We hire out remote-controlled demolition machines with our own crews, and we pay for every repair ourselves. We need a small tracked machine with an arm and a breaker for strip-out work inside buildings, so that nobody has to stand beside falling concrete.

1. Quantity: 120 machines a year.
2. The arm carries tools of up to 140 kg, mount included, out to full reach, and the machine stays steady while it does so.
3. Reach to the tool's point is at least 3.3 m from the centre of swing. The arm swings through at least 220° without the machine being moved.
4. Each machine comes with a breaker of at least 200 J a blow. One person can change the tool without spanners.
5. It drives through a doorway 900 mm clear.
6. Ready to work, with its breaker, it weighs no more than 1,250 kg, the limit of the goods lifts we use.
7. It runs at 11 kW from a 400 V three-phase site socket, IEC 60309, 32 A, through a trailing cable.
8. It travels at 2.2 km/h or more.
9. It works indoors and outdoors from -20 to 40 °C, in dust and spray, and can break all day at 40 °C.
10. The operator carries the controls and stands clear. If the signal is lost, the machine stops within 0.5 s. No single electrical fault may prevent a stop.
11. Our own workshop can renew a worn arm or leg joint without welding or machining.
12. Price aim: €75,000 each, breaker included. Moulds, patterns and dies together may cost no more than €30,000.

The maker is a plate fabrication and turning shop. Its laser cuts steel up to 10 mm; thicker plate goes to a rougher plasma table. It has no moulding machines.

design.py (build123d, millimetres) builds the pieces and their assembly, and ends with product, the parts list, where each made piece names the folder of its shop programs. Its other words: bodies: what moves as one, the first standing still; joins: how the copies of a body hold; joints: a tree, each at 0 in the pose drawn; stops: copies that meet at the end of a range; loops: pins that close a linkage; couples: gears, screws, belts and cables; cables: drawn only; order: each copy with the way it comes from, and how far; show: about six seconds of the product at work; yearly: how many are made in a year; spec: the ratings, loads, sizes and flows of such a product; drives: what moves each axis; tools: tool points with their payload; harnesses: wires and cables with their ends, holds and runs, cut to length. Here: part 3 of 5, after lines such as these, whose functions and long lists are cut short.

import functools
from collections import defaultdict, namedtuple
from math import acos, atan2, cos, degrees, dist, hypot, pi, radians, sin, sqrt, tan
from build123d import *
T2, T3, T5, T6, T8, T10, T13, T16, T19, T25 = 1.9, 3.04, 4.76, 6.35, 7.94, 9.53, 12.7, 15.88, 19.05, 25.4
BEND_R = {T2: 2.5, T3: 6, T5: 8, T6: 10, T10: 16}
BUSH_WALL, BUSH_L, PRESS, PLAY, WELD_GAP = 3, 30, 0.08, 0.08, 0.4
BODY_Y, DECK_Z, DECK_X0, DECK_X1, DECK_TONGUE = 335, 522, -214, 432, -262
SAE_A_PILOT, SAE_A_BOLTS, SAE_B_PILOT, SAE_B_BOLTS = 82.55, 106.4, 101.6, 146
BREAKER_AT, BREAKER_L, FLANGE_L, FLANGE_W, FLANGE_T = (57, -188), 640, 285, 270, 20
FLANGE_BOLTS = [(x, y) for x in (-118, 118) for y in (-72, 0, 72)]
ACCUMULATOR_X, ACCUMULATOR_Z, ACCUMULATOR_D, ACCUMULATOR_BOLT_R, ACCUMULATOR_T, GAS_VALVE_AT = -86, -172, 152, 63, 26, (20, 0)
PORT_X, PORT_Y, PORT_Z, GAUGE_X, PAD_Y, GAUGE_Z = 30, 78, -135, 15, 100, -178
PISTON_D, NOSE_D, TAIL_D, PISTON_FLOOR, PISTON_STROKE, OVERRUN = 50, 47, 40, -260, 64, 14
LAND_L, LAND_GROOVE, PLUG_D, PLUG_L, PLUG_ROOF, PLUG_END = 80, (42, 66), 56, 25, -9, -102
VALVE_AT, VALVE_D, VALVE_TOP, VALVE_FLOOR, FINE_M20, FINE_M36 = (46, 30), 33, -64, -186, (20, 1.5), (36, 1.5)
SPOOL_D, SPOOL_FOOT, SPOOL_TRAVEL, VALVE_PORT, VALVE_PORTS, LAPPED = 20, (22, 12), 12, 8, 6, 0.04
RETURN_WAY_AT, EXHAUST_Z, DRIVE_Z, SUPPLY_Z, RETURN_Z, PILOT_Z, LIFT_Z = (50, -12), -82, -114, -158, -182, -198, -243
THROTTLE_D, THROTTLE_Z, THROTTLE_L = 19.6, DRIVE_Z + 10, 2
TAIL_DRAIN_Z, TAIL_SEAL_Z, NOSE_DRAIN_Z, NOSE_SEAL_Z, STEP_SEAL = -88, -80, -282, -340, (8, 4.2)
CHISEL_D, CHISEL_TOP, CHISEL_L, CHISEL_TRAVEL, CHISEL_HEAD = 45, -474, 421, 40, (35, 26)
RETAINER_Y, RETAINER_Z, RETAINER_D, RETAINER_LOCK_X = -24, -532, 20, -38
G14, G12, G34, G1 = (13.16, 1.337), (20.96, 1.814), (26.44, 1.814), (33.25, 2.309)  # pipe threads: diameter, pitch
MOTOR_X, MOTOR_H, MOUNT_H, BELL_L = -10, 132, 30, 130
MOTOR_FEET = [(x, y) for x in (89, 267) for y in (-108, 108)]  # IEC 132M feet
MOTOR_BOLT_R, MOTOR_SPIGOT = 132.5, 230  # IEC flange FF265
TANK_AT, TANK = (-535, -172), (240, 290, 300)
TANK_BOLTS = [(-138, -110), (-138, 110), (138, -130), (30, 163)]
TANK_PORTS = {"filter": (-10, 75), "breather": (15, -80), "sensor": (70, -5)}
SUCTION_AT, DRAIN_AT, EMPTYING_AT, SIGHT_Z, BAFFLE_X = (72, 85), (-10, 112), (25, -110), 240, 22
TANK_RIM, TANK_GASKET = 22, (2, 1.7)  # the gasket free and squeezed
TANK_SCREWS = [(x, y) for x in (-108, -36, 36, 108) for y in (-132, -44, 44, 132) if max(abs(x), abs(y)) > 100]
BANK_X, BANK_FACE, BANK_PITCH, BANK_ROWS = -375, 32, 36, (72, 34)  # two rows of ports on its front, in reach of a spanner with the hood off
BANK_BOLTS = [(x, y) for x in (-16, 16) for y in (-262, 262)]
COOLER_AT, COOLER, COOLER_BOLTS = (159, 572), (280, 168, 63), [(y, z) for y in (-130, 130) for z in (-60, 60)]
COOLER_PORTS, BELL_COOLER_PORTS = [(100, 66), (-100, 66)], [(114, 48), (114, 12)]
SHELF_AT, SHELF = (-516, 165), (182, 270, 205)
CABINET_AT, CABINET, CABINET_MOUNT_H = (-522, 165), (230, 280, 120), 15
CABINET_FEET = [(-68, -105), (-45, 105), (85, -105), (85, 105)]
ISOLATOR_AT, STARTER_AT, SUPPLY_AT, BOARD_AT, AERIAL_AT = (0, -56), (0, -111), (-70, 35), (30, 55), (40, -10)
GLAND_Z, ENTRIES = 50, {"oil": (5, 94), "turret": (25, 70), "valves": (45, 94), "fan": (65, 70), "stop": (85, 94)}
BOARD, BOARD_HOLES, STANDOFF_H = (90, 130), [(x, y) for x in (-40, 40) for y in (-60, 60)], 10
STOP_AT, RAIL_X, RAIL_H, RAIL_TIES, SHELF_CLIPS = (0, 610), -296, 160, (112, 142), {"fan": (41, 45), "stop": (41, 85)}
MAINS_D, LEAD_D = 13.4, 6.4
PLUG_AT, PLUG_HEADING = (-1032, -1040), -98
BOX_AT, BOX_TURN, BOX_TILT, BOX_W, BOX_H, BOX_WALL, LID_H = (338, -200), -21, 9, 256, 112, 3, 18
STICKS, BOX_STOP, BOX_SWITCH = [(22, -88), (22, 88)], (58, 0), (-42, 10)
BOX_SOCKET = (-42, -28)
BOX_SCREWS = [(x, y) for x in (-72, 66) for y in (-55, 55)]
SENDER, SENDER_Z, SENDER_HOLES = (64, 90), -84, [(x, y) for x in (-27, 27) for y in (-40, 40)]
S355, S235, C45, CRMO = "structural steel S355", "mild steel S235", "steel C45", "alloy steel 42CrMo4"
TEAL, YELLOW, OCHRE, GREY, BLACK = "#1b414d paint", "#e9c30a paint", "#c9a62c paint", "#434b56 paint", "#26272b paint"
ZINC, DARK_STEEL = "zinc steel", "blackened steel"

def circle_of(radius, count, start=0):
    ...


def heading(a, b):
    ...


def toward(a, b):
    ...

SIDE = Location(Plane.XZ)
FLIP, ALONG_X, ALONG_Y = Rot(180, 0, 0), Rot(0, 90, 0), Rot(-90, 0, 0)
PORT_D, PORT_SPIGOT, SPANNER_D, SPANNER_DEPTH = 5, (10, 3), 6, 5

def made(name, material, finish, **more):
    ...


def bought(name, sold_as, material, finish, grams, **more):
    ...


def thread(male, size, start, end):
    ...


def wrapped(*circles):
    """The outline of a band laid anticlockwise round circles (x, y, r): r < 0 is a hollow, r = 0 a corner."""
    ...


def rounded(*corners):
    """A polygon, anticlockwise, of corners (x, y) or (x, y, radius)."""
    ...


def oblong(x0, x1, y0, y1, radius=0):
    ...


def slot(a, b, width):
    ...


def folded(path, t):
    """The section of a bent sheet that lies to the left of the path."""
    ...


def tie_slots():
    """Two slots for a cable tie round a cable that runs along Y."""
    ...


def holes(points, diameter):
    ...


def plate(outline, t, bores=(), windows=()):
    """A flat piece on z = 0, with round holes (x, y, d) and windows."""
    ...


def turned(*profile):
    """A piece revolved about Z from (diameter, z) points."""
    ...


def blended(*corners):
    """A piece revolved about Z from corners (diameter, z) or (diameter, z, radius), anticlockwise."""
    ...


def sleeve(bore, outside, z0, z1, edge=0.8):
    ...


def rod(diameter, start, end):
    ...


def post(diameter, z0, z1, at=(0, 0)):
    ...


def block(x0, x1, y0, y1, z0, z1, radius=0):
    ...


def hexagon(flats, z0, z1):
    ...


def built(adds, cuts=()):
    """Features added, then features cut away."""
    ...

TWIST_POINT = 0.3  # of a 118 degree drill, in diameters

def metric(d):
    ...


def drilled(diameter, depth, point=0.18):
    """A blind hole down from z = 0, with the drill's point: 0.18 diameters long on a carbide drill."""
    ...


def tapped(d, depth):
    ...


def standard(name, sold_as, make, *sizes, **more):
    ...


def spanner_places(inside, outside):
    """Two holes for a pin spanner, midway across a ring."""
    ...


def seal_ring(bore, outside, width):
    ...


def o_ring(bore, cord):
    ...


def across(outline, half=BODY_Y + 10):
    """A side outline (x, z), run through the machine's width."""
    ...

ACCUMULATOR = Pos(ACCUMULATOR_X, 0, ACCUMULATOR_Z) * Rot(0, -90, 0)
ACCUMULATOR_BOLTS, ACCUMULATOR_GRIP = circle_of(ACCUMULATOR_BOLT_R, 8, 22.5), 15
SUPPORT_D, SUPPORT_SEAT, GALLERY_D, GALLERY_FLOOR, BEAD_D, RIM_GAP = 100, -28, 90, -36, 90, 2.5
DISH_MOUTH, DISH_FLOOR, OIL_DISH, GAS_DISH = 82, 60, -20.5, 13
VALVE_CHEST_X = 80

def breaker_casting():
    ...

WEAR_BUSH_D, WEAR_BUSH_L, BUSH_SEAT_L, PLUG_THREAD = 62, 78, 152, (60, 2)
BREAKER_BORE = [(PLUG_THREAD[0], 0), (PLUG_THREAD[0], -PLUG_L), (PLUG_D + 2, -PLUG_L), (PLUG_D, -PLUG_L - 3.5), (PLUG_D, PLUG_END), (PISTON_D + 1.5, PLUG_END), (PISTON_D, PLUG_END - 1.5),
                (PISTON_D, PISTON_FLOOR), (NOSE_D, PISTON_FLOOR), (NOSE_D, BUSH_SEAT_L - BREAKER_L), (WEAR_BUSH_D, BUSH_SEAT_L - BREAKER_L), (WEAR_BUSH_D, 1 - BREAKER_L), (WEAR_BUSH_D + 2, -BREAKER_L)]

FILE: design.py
NOSE_GROOVES = [(NOSE_D + 5, NOSE_DRAIN_Z), (NOSE_D + STEP_SEAL[0], NOSE_SEAL_Z)]
RETAINER_FACE, RETAINER_END, RETAINER_SLOT, KNOCK_OUT_D = -92, 41, (22, 18, 8), 10
PORT_SEAT = PORT_Z - 2
CHISEL_GREASE = Pos(0, 60, -544) * ALONG_Y
GAUGE_PORTS, GAUGE_DEPTH = [Pos(GAUGE_X, side * PAD_Y, GAUGE_Z) * Rot(-90 * side, 0, 0) for side in (-1, 1)], 28

# Supply pressure stands in the accumulator and under the piston's land, and lifts it. Near the top the land's edge uncovers the pilot way:
# the spool rises and turns the larger face above the land from return to supply, and the piston strikes. Just before the blow the land's groove joins
# pilot and return, and the spool falls back. Unless the chisel is pressed in, the land sinks over the lifting way onto a cushion of oil, and the breaker stops.
# A collar on the spool throttles the exhaust: the piston rises slowly, and the accumulator fills to the working pressure meanwhile.
# Oil that creeps along nose and tail is drained to the return way ahead of their seals.
# Oil ways as (mouth, plug, diameter, depth); the supply is on +Y
PIPE_PLUGS = {"1/4": (G14, 11.8, 10), "1/2": (G12, 19, 12), "3/4": (G34, 24.5, 14)}  # thread, core drill, length
VALVE_CORNER = Rot(0, 0, heading((0, 0), VALVE_AT)) * Pos(89, 0)
PLUGGED_WAYS = [(Pos(VALVE_CHEST_X - 3, 41, SUPPLY_Z) * ALONG_X, "1/2", 19, 129), (VALVE_CORNER * Pos(0, 0, DRIVE_Z) * ALONG_X, "1/2", 19, 70), (VALVE_CORNER * Pos(0, 0, PILOT_Z) * ALONG_X, "1/4", 8, 68),
                (Pos(*RETURN_WAY_AT, -1), "3/4", 24.5, 288), (Pos(44, 61, EXHAUST_Z) * ALONG_Y, "1/4", 11.8, 72)]
DRAIN_WAYS = [(Pos(VALVE_CHEST_X - 0.5, -6, z) * ALONG_X, d, 57) for z, d in ((TAIL_DRAIN_Z, 5), (RETURN_Z, 8), (NOSE_DRAIN_Z, 5))]
PLUGGED_WAYS += [(mouth, "1/4", 11.8, VALVE_CHEST_X - RETURN_WAY_AT[0] - 2) for mouth, *_ in DRAIN_WAYS]
PLUGGED_WAYS += [(Pos(40, side * PAD_Y, SUPPLY_Z) * Rot(-90 * side, 0, 0), "1/4", 11.8, depth) for side, depth in ((1, 62), (-1, 88))]
LIFT_WAY = Pos(-PISTON_D / 2, 0, LIFT_Z) * Rot(0, -40, 0) * Pos(0, 0, 48), 10, 56
PILOT_WAY = Pos(*VALVE_AT), 19, 6 - PILOT_Z
VALVE_CORE, VALVE_MOUTH, VALVE_LEAD_IN = FINE_M36[0] - FINE_M36[1], -PLUG_L - 5, 2.5  # the lead-in is for the plug's O-ring


def breaker_core(prints=0):
    """The cored way through the casting, with the striking chamber"""
    return turned((0, prints), (40, prints), (40, -350), (66, -364), (66, -490), (54, -498), (54, -BREAKER_L - prints), (0, -BREAKER_L - prints))


def ring_groove(top, floor, z, width=STEP_SEAL[1]):
    """A groove's corners in a profile that runs upward."""
    return [(top, z - width / 2), (floor, z - width / 2), (floor, z + width / 2), (top, z + width / 2)]


@made("Breaker body", "ductile iron", OCHRE, threads=[thread(False, PLUG_THREAD, (0, 0, 0), (0, 0, 5 - PLUG_L)), thread(False, FINE_M36, (*VALVE_AT, 0), (*VALVE_AT, -PLUG_L))])
def make_breaker_body():
    retainer, (wide, long, deep) = Pos(RETAINER_FACE, RETAINER_Y, RETAINER_Z) * Rot(0, -90, 0), RETAINER_SLOT
    with BuildPart() as part:
        add(breaker_casting())
        add(breaker_core(), mode=Mode.SUBTRACT)
        add(turned((0, 0), *BREAKER_BORE, (0, -BREAKER_L)), mode=Mode.SUBTRACT)
        add([turned(*ring_groove(0, d, z)) for d, z in NOSE_GROOVES], mode=Mode.SUBTRACT)
        add([post(12, -40, 0, at) for at in FLANGE_BOLTS], mode=Mode.SUBTRACT)
        add([ACCUMULATOR * post(SUPPORT_D, SUPPORT_SEAT, 0), ACCUMULATOR * post(GALLERY_D, GALLERY_FLOOR, 0)], mode=Mode.SUBTRACT)
        add([ACCUMULATOR * Pos(*at) * tapped(10, 23) for at in ACCUMULATOR_BOLTS], mode=Mode.SUBTRACT)
        for side in (-1, 1):
            port = Pos(PORT_X, side * PORT_Y, PORT_SEAT)
            add(port * built([post(34, 0, -PORT_SEAT), post(G12[0], -14, 0), drilled(19, 42)]), mode=Mode.SUBTRACT)  # G1/2 tool port
        add([place * built([post(FINE_M20[0], -16, 0), drilled(FINE_M20[0] - FINE_M20[1], GAUGE_DEPTH, TWIST_POINT)]) for place in GAUGE_PORTS], mode=Mode.SUBTRACT)
        valve_bore = turned((0, 0), (VALVE_CORE, 0), (VALVE_CORE, VALVE_MOUTH), (VALVE_D, VALVE_MOUTH - VALVE_LEAD_IN), (VALVE_D, VALVE_FLOOR), (0, VALVE_FLOOR))
        add([post(FINE_M36[0], -PLUG_L, 0, VALVE_AT), Pos(*VALVE_AT) * valve_bore], mode=Mode.SUBTRACT)
        for mouth, *_, d, depth in [*PLUGGED_WAYS, *DRAIN_WAYS, LIFT_WAY, PILOT_WAY]:
            add(mouth * drilled(d, depth, TWIST_POINT), mode=Mode.SUBTRACT)
        for mouth, size, *_ in PLUGGED_WAYS:
            (d, _), core, length = PIPE_PLUGS[size]
            add(mouth * built([post(d, -length - 3, 3), drilled(core, length + 6, TWIST_POINT)]), mode=Mode.SUBTRACT)
        add(CHISEL_GREASE * built([post(6, -9, 0), post(5, -34, 0)]), mode=Mode.SUBTRACT)
        add([retainer * drilled(RETAINER_D, RETAINER_END - RETAINER_FACE), retainer * Pos(0, 0, -deep) * plate(slot((-long / 2, 0), (long / 2, 0), wide), deep)], mode=Mode.SUBTRACT)
        add(retainer * post(KNOCK_OUT_D, -170, 0), mode=Mode.SUBTRACT)  # a drift goes in from the front to drive the retainer out
        add(rod(8, (RETAINER_LOCK_X, -70, RETAINER_Z), (RETAINER_LOCK_X, 70, RETAINER_Z)), mode=Mode.SUBTRACT)
    return part.part


PLUG_RING, VALVE_PLUG_RING, PLUG_DRAIN_D = -60, -40, 3


@made("Breaker plug", C45, DARK_STEEL, threads=[thread(True, PLUG_THREAD, (0, 0, 2 - PLUG_L), (0, 0, -1))])
def make_breaker_plug():
    """Its sleeve takes the piston's tail, whose room breathes through the spanner holes"""
    d, tube = PLUG_THREAD[0], PLUG_D - PLAY
    inside = [(TAIL_D + 2, PLUG_END), (TAIL_D, PLUG_END + 2), *ring_groove(TAIL_D, TAIL_D + 4, TAIL_DRAIN_Z), *ring_groove(TAIL_D, TAIL_D + STEP_SEAL[0], TAIL_SEAL_Z), (TAIL_D, PLUG_ROOF), (0, PLUG_ROOF)]
    blank = turned(*inside[::-1], (tube - 1, PLUG_END), (tube, PLUG_END + 1), *ring_groove(tube, PLUG_D - 3, TAIL_DRAIN_Z), *ring_groove(tube, PLUG_D - 4, PLUG_RING, 3.4),
                   (tube, 2 - PLUG_L), (d - 3, 2 - PLUG_L), (d, 3.5 - PLUG_L), (d, -2.5), (d - 3, -1), (0, -1))
    return built([blank], [post(8, PLUG_ROOF, 0, at) for at in spanner_places(0, d)] + [rod(PLUG_DRAIN_D, (0, 0, TAIL_DRAIN_Z), (d, 0, TAIL_DRAIN_Z))])


STRIKER_NOSE, STRIKER_TAIL = CHISEL_TOP + CHISEL_TRAVEL - OVERRUN - PISTON_FLOOR, PLUG_ROOF - PISTON_STROKE - PISTON_FLOOR
for d in (NOSE_D, TAIL_D):
    bought(f"Breaker seal {d}", f"rod step seal {d} x {d + STEP_SEAL[0]} x 4, PTFE ring on an NBR energiser, 15 m/s", "rubber NBR", "black rubber", d // 9)(functools.partial(seal_ring, d - 0.5, d + STEP_SEAL[0] + 0.6, 3.4))
standard("Plug O-ring", f"ORING {PLUG_D - 4}x2.5", o_ring, PLUG_D - 4, 2.5)
standard("Valve plug O-ring", f"ORING {VALVE_D - 4}x2.5", o_ring, VALVE_D - 4, 2.5)


@made("Breaker piston", CRMO, "steel")
def make_breaker_piston():
    """From the lower edge of its land. Nose and tail are plain, and taper into their seals"""
    nose, land, tail, (low, high) = NOSE_D - PLAY, PISTON_D - PLAY, TAIL_D - PLAY, LAND_GROOVE
    return turned((0, STRIKER_NOSE), (nose - 3, STRIKER_NOSE), (nose, STRIKER_NOSE + 5), (nose, 0), (land, 0), *ring_groove(land, NOSE_D, (low + high) / 2, high - low), (land, LAND_L),
                  (tail, LAND_L), (tail, STRIKER_TAIL - 5), (tail - 3, STRIKER_TAIL), (0, STRIKER_TAIL))


VALVE_GALLERIES, GALLERY_ROOT = {SUPPLY_Z: 20, DRIVE_Z: 20, EXHAUST_Z: 14}, 25
SPOOL_STEP = VALVE_FLOOR + SPOOL_FOOT[1] + SPOOL_TRAVEL + 12


@made("Valve sleeve", CRMO, "steel")
def make_valve_sleeve():
    """Three galleries, each with a ring of ports: supply, drive and exhaust. Its ground lands seal in the body's ground bore"""
    d, foot = VALVE_D - LAPPED, SPOOL_FOOT[0]
    galleries = [corner for z, width in VALVE_GALLERIES.items() for corner in ring_groove(d, GALLERY_ROOT, z, width)]
    blank = turned((foot + 1, VALVE_FLOOR), (d - 1.6, VALVE_FLOOR), (d, VALVE_FLOOR + 1.5), *galleries, (d, VALVE_TOP - 0.5), (d - 1, VALVE_TOP), (SPOOL_D, VALVE_TOP),
                   (SPOOL_D, SPOOL_STEP), (foot, SPOOL_STEP), (foot, VALVE_FLOOR + 0.5))
    return built([blank], [rod(VALVE_PORT, (0, 0, z), (*at, z)) for z in VALVE_GALLERIES for at in circle_of(d, VALVE_PORTS)])


@made("Valve spool", CRMO, "steel")
def make_valve_spool():
    """Supply pressure between its lands holds it down, as the foot is the larger; pilot pressure under the foot lifts it"""
    foot, land, neck, stem = SPOOL_FOOT[0] - LAPPED, SPOOL_D - LAPPED, 9, 12
    shoulder, edge, top = VALVE_FLOOR + SPOOL_FOOT[1], DRIVE_Z - VALVE_PORT, VALVE_TOP - SPOOL_TRAVEL
    return turned((0, VALVE_FLOOR), (foot - 0.6, VALVE_FLOOR), (foot, VALVE_FLOOR + 0.3), (foot, shoulder), (neck, shoulder), (neck, edge), (land, edge), (land, DRIVE_Z),
                  (stem, DRIVE_Z), *ring_groove(stem, THROTTLE_D, THROTTLE_Z, THROTTLE_L), (stem, top - 0.5), (stem - 1, top), (0, top))


@made("Valve plug", C45, DARK_STEEL, threads=[thread(True, FINE_M36, (0, 0, 4 - PLUG_L), (0, 0, -1))])
def make_valve_plug():
    """Holds the sleeve down and stops the spool"""
    d, nose = FINE_M36[0], VALVE_D - 0.15
    blank = turned((0, VALVE_TOP), (nose - 2, VALVE_TOP), (nose, VALVE_TOP + 1), *ring_groove(nose, VALVE_D - 4, VALVE_PLUG_RING, 3.4), (nose, 4 - PLUG_L), (d, 5 - PLUG_L), (d, -2), (d - 2, -1), (0, -1))
    return built([blank], [Pos(*at, -1) * drilled(SPANNER_D, SPANNER_DEPTH, TWIST_POINT) for at in spanner_places(0, d)])


THRUST_FACE, THRUST_T, BUSH_BORE = CHISEL_TOP + CHISEL_TRAVEL - CHISEL_HEAD[1] + BREAKER_L, 10, CHISEL_D + 0.5
BUSH_NOTCH = (RETAINER_Z + BREAKER_L + 1, RETAINER_Z + BREAKER_L - 1)


def retainer_notch(ends):
    """A flat with round run-outs, that the retainer lies in between two heights."""
    return extrude(Plane.YZ * slot((RETAINER_Y, ends[0]), (RETAINER_Y, ends[1]), RETAINER_D), 50, both=True) + block(-50, 50, -50, RETAINER_Y, ends[1] - RETAINER_D / 2, ends[0] + RETAINER_D / 2)


@made("Wear bush", CRMO, "#3c3b38 paint")
def make_wear_bush():
    """Guides the whole shank. Its upper end is the thrust ring: the feed goes from the chisel's shoulder through it and the collar into the body"""
    seat, guide, top, ring = WEAR_BUSH_D + PRESS, WEAR_BUSH_D - 0.1, THRUST_FACE + THRUST_T, CHISEL_HEAD[0] + 3
    blank = turned((BUSH_BORE + 2, -42), (62, -42), (76, -30), (76, 0), (seat, 0), (seat, WEAR_BUSH_L), (guide, WEAR_BUSH_L), (guide, top - 2), (guide - 2, top), (ring, top), (ring, THRUST_FACE),
                   (BUSH_BORE, THRUST_FACE), (BUSH_BORE, -41))
    return built([blank], [retainer_notch(BUSH_NOTCH), Pos(0, 0, BREAKER_L) * CHISEL_GREASE * post(8, -50, 0)])


CHISEL_FLAT = (RETAINER_Z - CHISEL_TOP, RETAINER_Z - CHISEL_TOP - CHISEL_TRAVEL - 4)  # pressed home, the retainer is 4 clear
CHISEL_EDGE, CHISEL_BEVEL, HEAD_FILLET = 3, 16, 1.5


def chisel_blank():
    head, neck = CHISEL_HEAD
    return blended((0, -CHISEL_L), (CHISEL_D, -CHISEL_L), (CHISEL_D, -neck - 0.5), (CHISEL_D - 1, -neck), (head, -neck, HEAD_FILLET), (head, -1.5), (head - 3, 0), (0, 0))


@made("Chisel", CRMO, DARK_STEEL)
def make_chisel():
    """From its struck end at z = 0; the edge lies across the machine."""
    run = CHISEL_D / 2 / tan(radians(CHISEL_BEVEL))
    with BuildPart() as part:
        add(chisel_blank())
        add(retainer_notch(CHISEL_FLAT), mode=Mode.SUBTRACT)
        with BuildSketch(Plane.XZ):
            Polygon((CHISEL_EDGE / 2, -CHISEL_L), (CHISEL_D, -CHISEL_L), ((CHISEL_D + CHISEL_EDGE) / 2, run - CHISEL_L), align=None)
            mirror(about=Plane.YZ)
        extrude(amount=CHISEL_D, both=True, mode=Mode.SUBTRACT)
    return part.part


@made("Chisel retainer", CRMO, DARK_STEEL)
def make_chisel_retainer():
    d = RETAINER_D - 0.2
    return turned((0, 0), (d - 2, 0), (d, 1), (d, 73.7), (d - 2, 74.7), (0, 74.7))


@bought("Retainer lock pin", "slotted spring pin ISO 8752 8 x 100", "spring steel", DARK_STEEL, 24)
def make_retainer_lock_pin():
    return sleeve(5, 8, -50, 50, 0.4)


@made("Accumulator cover", C45, OCHRE)
def make_accumulator_cover():
    with BuildPart() as part:
        add(blended((0, GAS_DISH), (DISH_FLOOR, GAS_DISH, 6), (DISH_MOUTH, 0, 5), (ACCUMULATOR_D, 0), (ACCUMULATOR_D, ACCUMULATOR_T - 2), (ACCUMULATOR_D - 4, ACCUMULATOR_T), (0, ACCUMULATOR_T)))
        with Locations([(x, y, ACCUMULATOR_T) for x, y in ACCUMULATOR_BOLTS]):
            CounterBoreHole(5.5, 8.75, ACCUMULATOR_T - ACCUMULATOR_GRIP)
        add(post(12, 0, ACCUMULATOR_T, GAS_VALVE_AT), mode=Mode.SUBTRACT)
    return part.part


SIEVE_D, SIEVE_RINGS = 2, [(5 * k, 6 * k) for k in range(1, 6)]  # radius, holes


@made("Diaphragm support", C45, "steel")
def make_diaphragm_support():
    """The perforated dish that the diaphragm rests in when the oil is off. The rebate round its rim takes the bead"""
    d = SUPPORT_D + PRESS
    with BuildPart() as part:
        add(blended((0, SUPPORT_SEAT), (d - 2, SUPPORT_SEAT), (d, SUPPORT_SEAT + 1), (d, -6), (BEAD_D, -6), (BEAD_D, -RIM_GAP - 0.5), (BEAD_D - 1, -RIM_GAP),
                    (DISH_MOUTH, -RIM_GAP, 4), (DISH_FLOOR, OIL_DISH, 6), (0, OIL_DISH)))
        for radius, count in SIEVE_RINGS:
            with PolarLocations(radius, count):
                Hole(SIEVE_D / 2)
    return part.part


DIAPHRAGM_TOP = 0.5  # the cover squeezes rim and bead by this much


@made("Diaphragm", "rubber NBR", "black rubber")
def make_diaphragm():
    """A moulded cup with a bead and a thick centre, under 115 cm3 of nitrogen at 70 bar"""
    rim, floor = SUPPORT_D - 1.6, OIL_DISH + 4.5
    return blended((0, OIL_DISH), (DISH_FLOOR, OIL_DISH, 6), (DISH_MOUTH, -RIM_GAP, 4), (BEAD_D, -RIM_GAP, 0.5), (BEAD_D, -6.5, 1.8), (rim, -6.5, 1.8), (rim, DIAPHRAGM_TOP),
                   (DISH_MOUTH - 3.4, DIAPHRAGM_TOP, 7), (DISH_FLOOR - 1.5, floor, 4), (0, floor))


@bought("Gauge port plug", "blanking plug M20 x 1.5 with captive seal", "steel", DARK_STEEL, 42, threads=[thread(True, FINE_M20, (0, 0, 0), (0, 0, -14))])
def make_gauge_port_plug():
    return built([post(FINE_M20[0], -14, 0), post(26, 0, 4)], [hexagon(10, -3, 4)])


def pipe_plug(d, length):
    return built([post(d, -length, 0)], [hexagon(round(d / 2), -length / 2, 0)])


for name, (size, _, length) in PIPE_PLUGS.items():
    bought(f"Oil way plug {round(size[0])}", f"flush pipe plug {name} with sealant coating", "steel", DARK_STEEL, round(size[0] ** 2 * length / 200),
           threads=[thread(True, size, (0, 0, 0), (0, 0, -length))])(functools.partial(pipe_plug, size[0], length))


@bought("Gas valve", "nitrogen charging valve M12 with captive seal and cap", "steel", DARK_STEEL, 18, threads=[thread(True, metric(12), (0, 0, 0), (0, 0, -13))])
def make_gas_valve():
    return built([post(12, -13, 0), post(19, 0, 4)], [hexagon(6, 0, 4)])


@bought("Vent plug", "sintered bronze vent plug M12", "bronze", "bronze", 12, threads=[thread(True, metric(12), (0, 0, 0), (0, 0, -12))])
def make_vent_plug():
    return built([post(12, -12, 0), hexagon(17, 0, 5)], [post(7, -12, 3)])


@bought("Hose stud", "hose end G1/2 male with ferrule, DN12", "steel", ZINC, 140, threads=[thread(True, G12, (0, 0, 0), (0, 0, -12))])
def make_hose_stud():
    return built([post(G12[0], -12, 0), hexagon(27, 0, 14), post(18, 14, 24), post(27, 24, 60)], [post(10, -12, 60)])


# ---------------------------------------------------------------- Power pack

MOTOR = "three-phase motor IEC 132M B35, 11 kW, 400 V, 21 A, 1450 rpm"
PUMP = "load-sensing axial piston pump 28 cc, 165 bar, SAE B"
MOTOR_BOLTS = circle_of(MOTOR_BOLT_R, 4, 45)
PUMP_BOLTS = [(0, -SAE_B_BOLTS / 2), (0, SAE_B_BOLTS / 2)]

@bought("Electric motor", MOTOR, "aluminium", "#35607f paint", 52000, threads=[thread(False, metric(12), (0, y, z), (16, y, z)) for y, z in MOTOR_BOLTS])
def make_electric_motor():
    """From its flange face at x = 0; the shaft points to -X."""
    shell = ALONG_X * turned((40.1, -4), (MOTOR_SPIGOT - 0.05, -4), (MOTOR_SPIGOT - 0.05, 0), (300, 0), (300, 16), (200, 16), (222, 45), (222, 305), (258, 305), (258, 365), (220, 388), (0, 388),
                             (0, 330.1), (40.1, 330.1), (40.1, 280.1), (141, 280.1), (141, 59.9), (40.1, 59.9))
    fins = [Rot(angle, 0, 0) * block(50, 300, -2, 2, 105, 129) for angle in (*range(-105, -29, 15), *range(30, 106, 15), 165, 180, 195)]
    feet = [block(65, 291, y - 22, y + 22, -MOTOR_H, 12 - MOTOR_H) for y in (-104, 104)] + [block(65, 291, y - 6, y + 6, -MOTOR_H, -60) for y in (-84, 84)]
    return built([shell, *fins, *feet, block(135, 255, -55, 55, 95, 168, 10)], [rod(12, (0, y, z), (16, y, z)) for y, z in MOTOR_BOLTS] + [post(10, -MOTOR_H, 12 - MOTOR_H, at) for at in MOTOR_FEET])


@bought("Motor rotor", MOTOR, "steel", "steel", 24000)
def make_motor_rotor():
    return built([turned((0, -72), (38, -72), (38, -4), (40, -4), (40, 60), (140, 60), (140, 280), (40, 280), (40, 330), (0, 330)), block(0, 22, -5, 5, -70, -30)])


@bought("Jaw coupling", "flexible jaw coupling size 38, bores 38 and 22.2 with keyways", "steel", DARK_STEEL, 1900)
def make_jaw_coupling():
    hubs = turned((0, -118), (66, -118), (66, -92), (80, -92), (80, -58), (66, -58), (66, -28), (0, -28))
    return built([hubs], [post(38, -72, -28), block(0, 22.3, -5, 5, -72, -28), post(22.2, -118, -82), block(0, 14.2, -3.2, 3.2, -118, -82)])


@bought("Bell housing", "bell housing 300 for IEC 132 and SAE B, with built-in oil cooler 3 kW at 40 K and fan wheel on the coupling", "aluminium", "aluminium", 6500,
        threads=[thread(False, metric(12), (*at, -BELL_L), (*at, 18 - BELL_L)) for at in PUMP_BOLTS])
def make_bell_housing():
    """The cooler's core lies underneath, at +X."""
    bell = turned((SAE_B_PILOT, -BELL_L), (176, -BELL_L), (176, -90), (236, -15), (300, -15), (300, 0), (MOTOR_SPIGOT, 0), (MOTOR_SPIGOT, -6), (162, -88), (162, 18 - BELL_L), (SAE_B_PILOT, 18 - BELL_L))
    core = [block(84, 136, -76, 76, -128, -24)] + [post(27, -145, -128, at) for at in BELL_COOLER_PORTS]
    fins = [block(120, 136, y - 3, y + 3, -116, -36) for y in range(-66, 67, 12)]
    return built([bell, *core], [post(13.5, -15, 0, at) for at in MOTOR_BOLTS] + [post(12, -BELL_L, 18 - BELL_L, at) for at in PUMP_BOLTS] + fins)


@bought("Pump", PUMP, "cast iron", BLACK, 13500)
def make_pump():
    flange = Pos(0, 0, -14) * plate(wrapped((0, -SAE_B_BOLTS / 2, 14), (1, 0, 60), (0, SAE_B_BOLTS / 2, 14), (-1, 0, 60)), 14, holes(PUMP_BOLTS, 14))
    body = [flange, post(SAE_B_PILOT - 0.05, 0, 9), block(-60, 60, -58, 58, -150, -14, 28), block(-66, 66, -60, 60, -190, -150, 14), block(-98, -55, -30, 30, -185, -110, 5)]
    return built(body, [post(22.3, -141, 9), post(84.2, -130.1, -49.9)])


@bought("Pump rotor", PUMP, "steel", "steel", 3500)
def make_pump_rotor():
    return built([post(22.2, -140, 48), post(84, -130, -50), block(0, 14, -3.2, 3.2, 15, 45)], [post(15, -110, -50, at) for at in circle_of(29, 9)])


@bought("Motor mount", "rubber buffer mount 40 x 30 M8, two tapped holes", "rubber", "black rubber", 85,
        threads=[thread(False, metric(8), (0, 0, 0), (0, 0, 11)), thread(False, metric(8), (0, 0, MOUNT_H), (0, 0, MOUNT_H - 11))])
def make_motor_mount():
    return built([post(40, 0, MOUNT_H)], [post(8, 0, 11), post(8, MOUNT_H - 11, MOUNT_H)])


TANK_SPIGOT, SUCTION_SPIGOT = 34, 41
RIM_Z = TANK[2] - T3 - TANK_GASKET[1] - T6


@made("Tank floor", S235, BLACK)
def make_tank_floor():
    x, y = TANK[0] / 2 + 5, TANK[1] / 2 + 5
    outline = rounded((-x - 25, -y, 6), (x + 25, -y, 6), (x + 25, -112, 6), (x, -112, 6), (x, y, 6), (48, y, 6), (48, y + 25, 6), (12, y + 25, 6), (12, y, 6), (-x - 25, y, 6))
    return plate(outline, T3, holes(TANK_BOLTS, 9) + holes([DRAIN_AT, EMPTYING_AT], TANK_SPIGOT + WELD_GAP) + [(*SUCTION_AT, SUCTION_SPIGOT + WELD_GAP)])


@made("Tank wall", S235, BLACK)
def make_tank_wall():
    """One end and one side."""
    long, wide, _ = TANK
    with BuildPart() as part:
        with BuildSketch(Plane.XY.offset(T3)):
            add(folded([(long / 2, T3 - wide / 2), (long / 2, wide / 2), (-long / 2, wide / 2)], T3))
        extrude(amount=RIM_Z - T3)
        add(rod(TANK_SPIGOT + WELD_GAP, (0, 0, SIGHT_Z), (long, 0, SIGHT_Z)), mode=Mode.SUBTRACT)
    return part.part


@made("Tank baffle", S235, BLACK)
def make_tank_baffle():
    """The returning oil goes round its far end, and sheds its air, before it reaches the strainer."""
    return plate(oblong(-60, TANK[1] / 2 - T3, T3, SIGHT_Z + 10), T3)


def tank_frame(t, screw, bores=(), opening=True):
    x, y = TANK[0] / 2, TANK[1] / 2
    return plate(oblong(-x, x, -y, y, 4), t, holes(TANK_SCREWS, screw) + list(bores), [oblong(TANK_RIM - x, x - TANK_RIM, TANK_RIM - y, y - TANK_RIM, 10)] * opening)


@made("Tank rim", S235, BLACK)
def make_tank_rim():
    return tank_frame(T6, 6)


@made("Tank gasket", "rubber NBR", "black rubber")
def make_tank_gasket():
    return tank_frame(TANK_GASKET[0], 6.6)


@made("Tank top", S235, BLACK)
def make_tank_top():
    """Unscrews, so that the tank can be cleaned."""
    return tank_frame(T3, 6.6, holes(TANK_PORTS.values(), TANK_SPIGOT + WELD_GAP), False)


TANK_BOSS_H = 12
TANK_STUD = [thread(True, G34, (0, 0, 0), (0, 0, -12))]


def welding_socket(size, spigot):
    return turned((size[0], -T3), (spigot, -T3), (spigot, 0), (spigot + 10, 0), (spigot + 10, TANK_BOSS_H - 1), (spigot + 8, TANK_BOSS_H), (size[0], TANK_BOSS_H))


@made("Tank boss", S235, BLACK)
def make_tank_boss():
    return welding_socket(G34, TANK_SPIGOT)  # G3/4


@made("Suction boss", S235, BLACK)
def make_suction_boss():
    return welding_socket(G1, SUCTION_SPIGOT)  # G1


@bought("Drain plug", "magnetic drain plug G3/4 with captive seal", "steel", ZINC, 90, threads=TANK_STUD)
def make_drain_plug():
    return built([post(G34[0], -12, 0), post(32, 0, 4), hexagon(24, 4, 14)])


@bought("Return filter", "return-line oil filter 10 um, 60 L/min, G3/4, with clogging indicator", "aluminium", BLACK, 900, threads=TANK_STUD)
def make_return_filter():
    return built([turned((0, -200), (20, -200), (20, -12), (G34[0], -12), (G34[0], 0), (40, 0), (40, 6), (84, 10), (84, 76), (70, 84), (0, 84)), hexagon(24, 84, 94), rod(28, (0, 0, 35), (0, 56, 35))])


@bought("Breather cap", "filler breather cap G3/4", "PA6", "black plastic", 80, threads=TANK_STUD)
def make_breather_cap():
    return turned((0, -12), (G34[0], -12), (G34[0], 0), (36, 0), (36, 12), (62, 14), (62, 44), (52, 50), (0, 50))


@bought("Oil sensor", "oil level switch and temperature sensor G3/4", "brass", "brass", 150, threads=TANK_STUD)
def make_oil_sensor():
    return built([post(8, -140, 0), post(22, -130, -105), post(G34[0], -12, 0), hexagon(32, 0, 10), post(18, 10, 22)])


@bought("Sight glass", "oil sight glass G3/4", "aluminium", "aluminium", 30, threads=TANK_STUD)
def make_sight_glass():
    return built([post(G34[0], -12, 0), hexagon(32, 0, 8)], [post(20, 6, 8)])


@bought("Suction stud", "screw-in suction strainer G1, 150 um, with tail for 32 mm hose", "steel", ZINC, 260, threads=[thread(True, G1, (0, 0, 0), (0, 0, -14))])
def make_suction_stud():
    """The bore of 27 runs at 1.2 m/s; the mesh stands clear of the tank's floor."""
    return built([post(30, -130, -14), post(G1[0], -14, 0), hexagon(41, 0, 10), post(44, 10, 40)], [post(27, -128, 40)] + [block(-6, 6, -20, 20, -122, -30), block(-20, 20, -6, 6, -122, -30)])


@bought("Drain stud", "hose tail G3/4 for 12 mm hose", "steel", ZINC, 90, threads=TANK_STUD)
def make_drain_stud():
    return built([post(G34[0], -12, 0), hexagon(32, 0, 10), post(24, 10, 40)], [post(10, -12, 40)])


SECTIONS = ["right rear leg", "right front leg", "right track", "slew", "arm 2", "arm 3", "tool", "tool tilt", "arm 1", "pump", "left track", "left front leg", "left rear leg"]


def section_y(name):
    return (SECTIONS.index(name) - (len(SECTIONS) - 1) / 2) * BANK_PITCH


@bought("Valve bank", "load-sensing proportional valve bank, inlet and 12 sections, 24 V, CAN bus", "cast iron", DARK_STEEL, 27000)
def make_valve_bank():
    half, end = BANK_PITCH / 2 - 0.5, len(SECTIONS) * BANK_PITCH / 2
    slices = [block(-BANK_FACE, BANK_FACE, section_y(name) - half, section_y(name) + half, 0, 92) for name in SECTIONS]
    coils = [post(28, 92, 122, (x, section_y(name))) for name in SECTIONS for x in (-16, 16)]
    return built([block(-29, 29, -end - 12, end + 12, 0, 88), block(-29, 29, -end - 40, end + 40, 0, 10, 6), *slices, *coils, block(-30, 30, -end, end, 122, 134, 5)], [post(9, 0, 10, at) for at in BANK_BOLTS])


# Steady breaking leaves 6.2 kW in the oil. The return runs through the bell housing's cooler and this one: 7 kW with oil at 80 C in air of 40 C.
@bought("Oil cooler", "oil cooler 4 kW at 40 K with fan 24 V 60 W", "aluminium", "aluminium", 6000, threads=[thread(False, metric(6), (*at, 0), (*at, 14)) for at in COOLER_BOLTS])
def make_oil_cooler():
    """On the tray's rear wall at z = 0, with the fan inboard."""
    wide, high, deep = COOLER
    core = built([block(-wide / 2, wide / 2, -high / 2, high / 2, 0, deep), post(164, deep, deep + 30)], [post(154, deep, deep + 30)] + [block(-118, 118, y - 3, y + 3, 0, deep) for y in range(-66, 67, 12)])
    blades = [Rot(0, 0, angle) * Pos(0, 0, deep + 16) * Rot(30, 0, 0) * block(20, 73, -18, 18, -1, 1) for angle in range(0, 360, 60)]
    ports = [post(27, deep, deep + 22, at) for at in COOLER_PORTS]
    return built([core, post(64, deep, deep + 32), *blades, *ports], [post(6, 0, 14, at) for at in COOLER_BOLTS])


# ---------------------------------------------------------------- Electrics

@made("Cabinet shelf", S235, TEAL)
def make_cabinet_shelf():
    long, wide, high = SHELF
    with BuildPart() as part:
        with BuildSketch(Plane.YZ):
            add(folded([(wide / 2, 0), (wide / 2, high), (-wide / 2, high), (-wide / 2, 0)], T6))
        extrude(amount=long / 2, both=True)
        add(across(oblong(-60, 60, 30, high - 40, 20)), mode=Mode.SUBTRACT)
        add([post(6, high - T6, high, (x + CABINET_AT[0] - SHELF_AT[0], y)) for x, y in CABINET_FEET] + [post(6, high - T6, high, at) for at in SHELF_CLIPS.values()], mode=Mode.SUBTRACT)
    return part.part


@bought("Cabinet mount", "rubber buffer mount 20 x 15 M6, stud and tapped hole", "rubber", "black rubber", 16,
        threads=[thread(True, metric(6), (0, 0, 0), (0, 0, -10)), thread(False, metric(6), (0, 0, CABINET_MOUNT_H), (0, 0, CABINET_MOUNT_H - 8))])
def make_cabinet_mount():
    return built([post(20, 0, CABINET_MOUNT_H), post(6, -10, 0)], [post(6, CABINET_MOUNT_H - 8, CABINET_MOUNT_H)])


STARTER_SCREWS, SUPPLY_SCREWS = [(-54, -14), (54, 14)], [(0, -62), (0, 62)]
CABINET_NUTS = [(at[0] + x, at[1] + y) for at, screws in ((ISOLATOR_AT, STARTER_SCREWS), (STARTER_AT, STARTER_SCREWS), (SUPPLY_AT, SUPPLY_SCREWS)) for x, y in screws]
POWER_ENTRIES = {"mains": (-1, ISOLATOR_AT[1]), "motor": (1, STARTER_AT[1])}
LID_POST, LID_THREAD, LID_GASKET, VENT_AT = (12.7, 25), 13, (5, 3.5), (40, 30)  # post: square, length; gasket: free, squeezed
LID_SCREWS = [(x * (CABINET[0] / 2 - T2 - LID_POST[0] / 2), y * (CABINET[1] / 2 - T2 - LID_POST[0] / 2)) for x in (-1, 1) for y in (-1, 1)]
LID_Z = CABINET[2] + LID_GASKET[1]


@made("Cabinet", S235, "#c9cbc8 paint")
def make_cabinet():
    """IP65: floor, front and back, with both ends welded on all round. The screws in its floor go in with thread sealant."""
    long, wide, high = CABINET
    with BuildPart() as part:
        with BuildSketch(Plane.XZ):
            add(folded([(-long / 2, high), (-long / 2, 0), (long / 2, 0), (long / 2, high)], T2))
        extrude(amount=wide / 2 - T2, both=True)
        add([post(6.6, 0, T2, at) for at in CABINET_FEET] + [post(5.4, 0, T2, at) for at in CABINET_NUTS], mode=Mode.SUBTRACT)
        add([post(4.2, 0, T2, (BOARD_AT[0] + x, BOARD_AT[1] + y)) for x, y in BOARD_HOLES], mode=Mode.SUBTRACT)
        add([rod(25.4, (0, y, GLAND_Z), (side * long, y, GLAND_Z)) for side, y in POWER_ENTRIES.values()], mode=Mode.SUBTRACT)
        add([rod(12.3, (0, y, z), (long, y, z)) for y, z in (*ENTRIES.values(), VENT_AT)], mode=Mode.SUBTRACT)
    return part.part


@made("Cabinet end", S235, "#c9cbc8 paint")
def make_cabinet_end():
    half, high, bend = CABINET[0] / 2, CABINET[2], BEND_R[T2] + T2
    return plate(rounded((-half, 0, bend), (half, 0, bend), (half, high), (-half, high)), T2)


@made("Lid post", S235, "#c9cbc8 paint")
def make_lid_post():
    side, length = LID_POST
    return built([block(-side / 2, side / 2, -side / 2, side / 2, -length, 0)], [tapped(6, LID_THREAD)])


@made("Cabinet gasket", "foam", "black rubber")
def make_cabinet_gasket():
    """One closed frame of EPDM cell rubber, which the lid presses onto the walls and round each screw."""
    x, y = CABINET[0] / 2 + 1, CABINET[1] / 2 + 1
    return plate(oblong(-x, x, -y, y, 2), LID_GASKET[0], holes(LID_SCREWS, 6.6), [oblong(14 - x, x - 14, 14 - y, y - 14, 14)])


@made("Cabinet lid", S235, "#c9cbc8 paint")
def make_cabinet_lid():
    """Its four skirts shed water outside the gasket."""
    x, y, top, bend = CABINET[0] / 2 + 7, CABINET[1] / 2 + 7, LID_Z + T2, BEND_R[T2] + T2
    with BuildPart() as part:
        for plane, half, run in ((Plane.XZ, x, y), (Plane.YZ, y, x)):
            with BuildSketch(plane):
                add(folded([(half, top - 18), (half, top), (-half, top), (-half, top - 18)], T2))
            extrude(amount=run - bend - 1, both=True)
        add([post(6.6, LID_Z, top, at) for at in LID_SCREWS] + [post(12.3, LID_Z, top, AERIAL_AT)], mode=Mode.SUBTRACT)
    return part.part


@bought("Sealing washer", "bonded seal M6, 6.7 x 11 x 1, nitrile", "steel", ZINC, 0.4)
def make_sealing_washer():
    return seal_ring(6.7, 11, 1)


@bought("Cabinet vent", "membrane vent plug M12 x 1.5, IP68", "PA6", "black plastic", 3, threads=[thread(True, (12, 1.5), (0, 0, 0), (0, 0, -9))])
def make_cabinet_vent():
    return built([post(12, -9, 0), hexagon(17, 0, 6)], [post(6, -9, 4)])


@bought("Main circuit breaker", "three-pole circuit breaker and isolator, D 25 A, 400 V, on a screw foot", "PA6", "#d8d8d2 plastic", 390)
def make_main_circuit_breaker():
    return built([block(-43, 43, -27, 27, 0, 56), block(-22, 22, -27, 27, 56, 73), block(-4, 4, -24, 24, 73, 80), block(-60, 60, -22, 22, 0, 3)], [post(4.5, 0, 3, at) for at in STARTER_SCREWS])


@bought("Motor starter", "contactor 25 A AC-3 with overload and phase-sequence relay, coil 24 V DC", "PA6", "#55585c plastic", 750)
def make_motor_starter():
    return built([block(-48, 48, -22, 22, 0, 62), block(-25, 25, -22, 22, 62, 92), block(-60, 60, -22, 22, 0, 3)], [post(4.5, 0, 3, at) for at in STARTER_SCREWS])


@bought("Power supply", "power supply 400 V AC to 24 V DC 10 A, with input fuses", "aluminium", "aluminium", 800)
def make_power_supply():
    return built([block(-30, 18, -55, 55, 0, 100), block(-15, 15, -68, 68, 0, 3)], [post(4.5, 0, 3, at) for at in SUPPLY_SCREWS] + [block(-24, 12, y - 2, y + 2, 98, 100) for y in range(-40, 41, 10)])


@bought("Earth stud", "weld stud M6 x 16 with flange and nut", "steel", "copper", 8)
def make_earth_stud():
    return built([post(12, 0, 6), post(6, 6, 18)])


def cable_gland(d, flats, cable):
    return built([post(d, -9, 0), hexagon(flats, 0, 5), post(flats - 1, 5, d + 6)], [post(cable, -9, d + 6)])


for name, d, flats, cable in (("Mains gland", 25, 30, MAINS_D), ("Signal gland", 12, 15, LEAD_D)):
    bought(name, f"cable gland M{d} x 1.5, IP68", "PA6", "black plastic", d, threads=[thread(True, (d, 1.5), (0, 0, 0), (0, 0, -9))])(functools.partial(cable_gland, d, flats, cable))
    bought(f"{name} nut", f"gland lock nut M{d} x 1.5", "brass", "nickel", flats ** 2 // 70, threads=[thread(False, (d, 1.5), (0, 0, 0), (0, 0, 5))])(functools.partial(plate, rounded(*circle_of(flats / sqrt(3), 6)), 5, [(0, 0, d)]))


@made("Controller board", "FR4", "green")
def make_controller_board():
    return plate(oblong(-BOARD[0] / 2, BOARD[0] / 2, -BOARD[1] / 2, BOARD[1] / 2), 1.6, holes(BOARD_HOLES, 3.2))


@bought("Stop button", "low-profile emergency stop actuator, 22 mm, latching, IP67", "PA6", "#c8202c plastic", 25, threads=[thread(True, (22, 1), (0, 0, 0), (0, 0, -14))])
def make_stop_button():
    return turned((0, -14), (22, -14), (22, 0), (29, 0), (29, 6), (20, 8), (20, 16), (31, 17), (31, 26), (24, 30), (0, 31))


@bought("Stop contact", "contact block 2 NC 10 A, positive opening, with fixing nut, for a 22 mm button", "PA6", "black plastic", 20, threads=[thread(False, (22, 1), (0, 0, 0), (0, 0, 13))])
def make_stop_contact():
    return built([post(28, 0, 15), block(-12, 12, -14, 14, 15, 32)], [post(22, 0, 13)])


CLIP_SIZES = {"Cable clip": MAINS_D, "Lead clip": LEAD_D}


def clip_eye(d):
    return d / 2 + 10, d / 2 + 2.8


def p_clip(d):
    """Screwed down at the origin; the cable runs along X."""
    y, z = clip_eye(d)
    return built([block(-8, 8, -8, y, 0, 2), rod(d + 5, (-8, y, z), (8, y, z))], [post(6.6, 0, 2), rod(d, (-8, y, z), (8, y, z))])


for name, d in CLIP_SIZES.items():
    bought(name, f"rubber-lined steel clip for a {d} mm cable, M6", "steel", ZINC, round(d))(functools.partial(p_clip, d))


@made("Cable rail", S235, TEAL)
def make_cable_rail():
    """A bridge over the hose slot that the cables are tied to."""
    return plate(oblong(-258, 258, 0, RAIL_H, 4), T5, windows=[oblong(-238, 238, -20, RAIL_H - 28, 8)] + [Pos(y, RAIL_H - 14) * gap for y in RAIL_TIES for gap in tie_slots()])


MAINS_PLUG_D = 62
PLUG = Pos(*PLUG_AT, MAINS_PLUG_D / 2) * Rot(0, 0, PLUG_HEADING) * ALONG_X


@bought("Mains plug", "industrial plug IEC 60309, 32 A 400 V, 3P+E", "PA6", "#d9d5bd plastic", 260)
def make_mains_plug():
    """From the cable's entry; shroud and pins to IEC 60309."""
    shell = turned((0, 0), (22, 0), (30, 28), (44, 34), (MAINS_PLUG_D, 70), (MAINS_PLUG_D, 122), (57.3, 122), (57.3, 168), (49.7, 168), (49.7, 124), (0, 124))
    return built([shell] + [post(d, 120, 166, at) for d, at in zip((8, 6, 6, 6), circle_of(12.5, 4))])


@bought("Aerial", "868 MHz stub aerial, M12 bulkhead, with coax lead", "PA6", "black plastic", 14, threads=[thread(True, (12, 1.5), (0, 0, 0), (0, 0, -9))])
def make_aerial():
    return turned((0, -9), (12, -9), (12, 0), (17, 0), (17, 8), (9, 16), (7, 66), (0, 68))


# ---------------------------------------------------------------- Control box: z = 0 is the seam between case and lid

CASE_FLOOR = Pos(0, 0, -BOX_H) * Rot(0, -BOX_TILT, 0)
CASE_RIM = (-88, 88)
CLIP_SCREWS = [(8, -92), (8, -42)]


def case_section(x0, x1, inset, radius=30):
    return oblong(x0 + inset, x1 - inset, inset - BOX_W / 2, BOX_W / 2 - inset, radius - inset)


def case_form(inset):
    with BuildPart() as part:
        loft([CASE_FLOOR * Pos(0, 0, inset) * case_section(-44, 56, inset), Pos(0, 0, -50) * case_section(-72, 78, inset), case_section(*CASE_RIM, inset)])
    return part.part


@made("Control case", "PA12", "#8b9096 plastic")
def make_control_case():
    with BuildPart() as part:
        add(case_form(0))
        with BuildPart(mode=Mode.SUBTRACT):
            add(case_form(BOX_WALL))
            add([post(9, -130, 0, at) for at in BOX_SCREWS] + [post(8, -130, SENDER_Z, at) for at in SENDER_HOLES], mode=Mode.SUBTRACT)
            add(block(-24, 36, 58, 108, -130, -98), mode=Mode.SUBTRACT)
            add([rod(9, (x, side * (BOX_W / 2 - 10), z), (x, side * BOX_W / 2, z)) for x, z in CLIP_SCREWS for side in (-1, 1)], mode=Mode.SUBTRACT)
        add([post(2.3, -10, 0, at) for at in BOX_SCREWS] + [post(2.3, SENDER_Z - 10, SENDER_Z, at) for at in SENDER_HOLES], mode=Mode.SUBTRACT)
        add([rod(2.3, (x, side * (BOX_W / 2 - 8), z), (x, side * BOX_W, z)) for x, z in CLIP_SCREWS for side in (-1, 1)], mode=Mode.SUBTRACT)
    return part.part


@made("Control lid", "PA12", "#a9adb1 plastic")
def make_control_lid():
    with BuildPart() as part:
        extrude(case_section(*CASE_RIM, 0), amount=LID_H)
        fillet(part.edges().group_by(Axis.Z)[-1], 8)
        with BuildPart(mode=Mode.SUBTRACT) as room:
            extrude(case_section(*CASE_RIM, BOX_WALL), amount=LID_H - BOX_WALL)
            fillet(room.edges().group_by(Axis.Z)[-1], 5)
        add([post(11, 0, LID_H - 1, at) for at in BOX_SCREWS])
        with Locations([(x, y, LID_H) for x, y in BOX_SCREWS]):
            CounterBoreHole(1.7, 3.5, LID_H - 3)
        add([post(d, 0, LID_H, at) for at, d in ((STICKS[0], 30.5), (STICKS[1], 30.5), (BOX_STOP, 22.5), (BOX_SWITCH, 12.5), (BOX_SOCKET, 12.5))], mode=Mode.SUBTRACT)
    return part.part


@bought("Joystick", "two-axis Hall joystick 3.3 V with boot and top buttons", "PA6", "black plastic", 130, threads=[thread(True, (30, 1.5), (0, 0, 0), (0, 0, -12))])
def make_joystick():
    return turned((0, -34), (27, -34), (27, -12), (30, -12), (30, 0), (44, 0), (44, 4), (24, 14), (20, 22), (33, 34), (35, 60), (31, 88), (24, 92), (0, 92))


@bought("Joystick nut", "panel nut M30 x 1.5", "PA6", "black plastic", 6, threads=[thread(False, (30, 1.5), (0, 0, 0), (0, 0, 6))])
def make_joystick_nut():
    return built([hexagon(36, 0, 6)], [post(30, 0, 6)])


@bought("Mode switch", "toggle switch on-off-on M12 with rubber boot", "PA6", "black plastic", 20, threads=[thread(True, (12, 1.5), (0, 0, 0), (0, 0, -10))])
def make_mode_switch():
    return turned((0, -26), (10, -26), (10, -10), (12, -10), (12, 0), (19, 0), (19, 8), (10, 14), (8, 34), (0, 35))


@bought("Charging socket", "DC charging socket M12 with sealing cap, 2 A", "PA6", "black plastic", 8, threads=[thread(True, (12, 1.5), (0, 0, 0), (0, 0, -10))])
def make_charging_socket():
    return turned((0, -18), (10, -18), (10, -10), (12, -10), (12, 0), (16, 0), (16, 3), (14, 4), (0, 4))


@bought("Battery", "NiMH battery pack 7.2 V 1.2 Ah with fuse", "ABS", "black plastic", 150)
def make_battery():
    return built([block(-28, 28, -23, 23, 0, 30, 6)])


@made("Sender board", "FR4", "green")
def make_sender_board():
    return plate(oblong(-SENDER[0] / 2, SENDER[0] / 2, -SENDER[1] / 2, SENDER[1] / 2), 1.6, holes(SENDER_HOLES, 3.2))


@made("Belt bracket", "stainless steel 304", "stainless steel")
def make_belt_bracket():
    """A buckle plate with two thin stays that reach back to the belt."""
    with BuildPart() as part:
        with BuildSketch():
            add(rounded((-104, -4, 8), (-92, -42, 20), (-40, -92, 40), (0, -98), (0, -50), (-70, -26, 30), (-90, 4, 6)))
            add(rounded((-92, -22), (-87, -39, 15), (-38, -86, 35), (-6, -91), (-6, -54), (-74, -31, 30)), mode=Mode.SUBTRACT)
            add(oblong(-6, 22, -100, -34, 4))
            add([oblong(2, 14, z, z + 14, 2) for z in (-84, -64)], mode=Mode.SUBTRACT)
            with Locations(CLIP_SCREWS):
                Circle(1.7, mode=Mode.SUBTRACT)
        extrude(amount=T2)
    return part.part


BOX_POSE = Rot(0, 0, BOX_TURN) * CASE_FLOOR.inverse()
CONTROL = Pos(*BOX_AT, DECK_Z) * BOX_POSE


@bought("Waist belt", "padded waist belt with buckle", "fabric", "#2c2c30 fabric", 350)
def make_waist_belt():
    edge, turn = BODY_Y + BOX_AT[1], Rot(0, 0, BOX_TURN)
    loop = plate(oblong(-22, 8, -2, 4, 2), 10, windows=[oblong(-0.1, 6, -0.1, T2 + 0.1)])
    with BuildPart() as part:
        add(turn * SIDE * Pos(0, 0, -145) * plate(slot((-108, 62), (-94, 128), 12), 313))
        add([BOX_POSE * SIDE * Pos(0, 0, z) * toward((-98.3, -22), (-92, -42)) * Rot(0, 0, 90) * Pos(0, -5) * SIDE * loop for z in (BOX_W / 2, -BOX_W / 2 - T2)])
        add(SIDE * Pos(0, 0, edge - 17) * plate(wrapped((-152, 42, 42), (-92, 100, -34), (-146, 122, 14)), 8))
        add(SIDE * post(52, edge - 9, edge - 4, (-152, 42)))
        add(turn * SIDE * Pos(0, 0, -148) * plate(wrapped((-84, 122, 14), (-8, 150, 10), (-22, 192, 26)), 8))
        add(Pos(0, -edge, 0) * plate(rounded((-408, 0, 4), (-313, 2, 60), (-253, 10, 60), (-148, 4), (-148, 36), (-253, 40, 60), (-313, 32, 60), (-408, 32, 4)), 4))
    return part.part


# ---------------------------------------------------------------- Putting it together

PLACES, BODIES = defaultdict(list), defaultdict(list, chassis=[])
JOINS, JOINTS, LOOPS, STOPS, COUPLES, DRIVES, GROUPS, ORDER = [], [], [], [], [], [], [], []
RAM_FRAMES, RAM_VALVES, HOLDS = {}, {}, {}


def put(name, place, body="chassis"):
    PLACES[name].append(place)
    BODIES[body].append(f"{name}-{len(PLACES[name])}")
    return BODIES[body][-1]
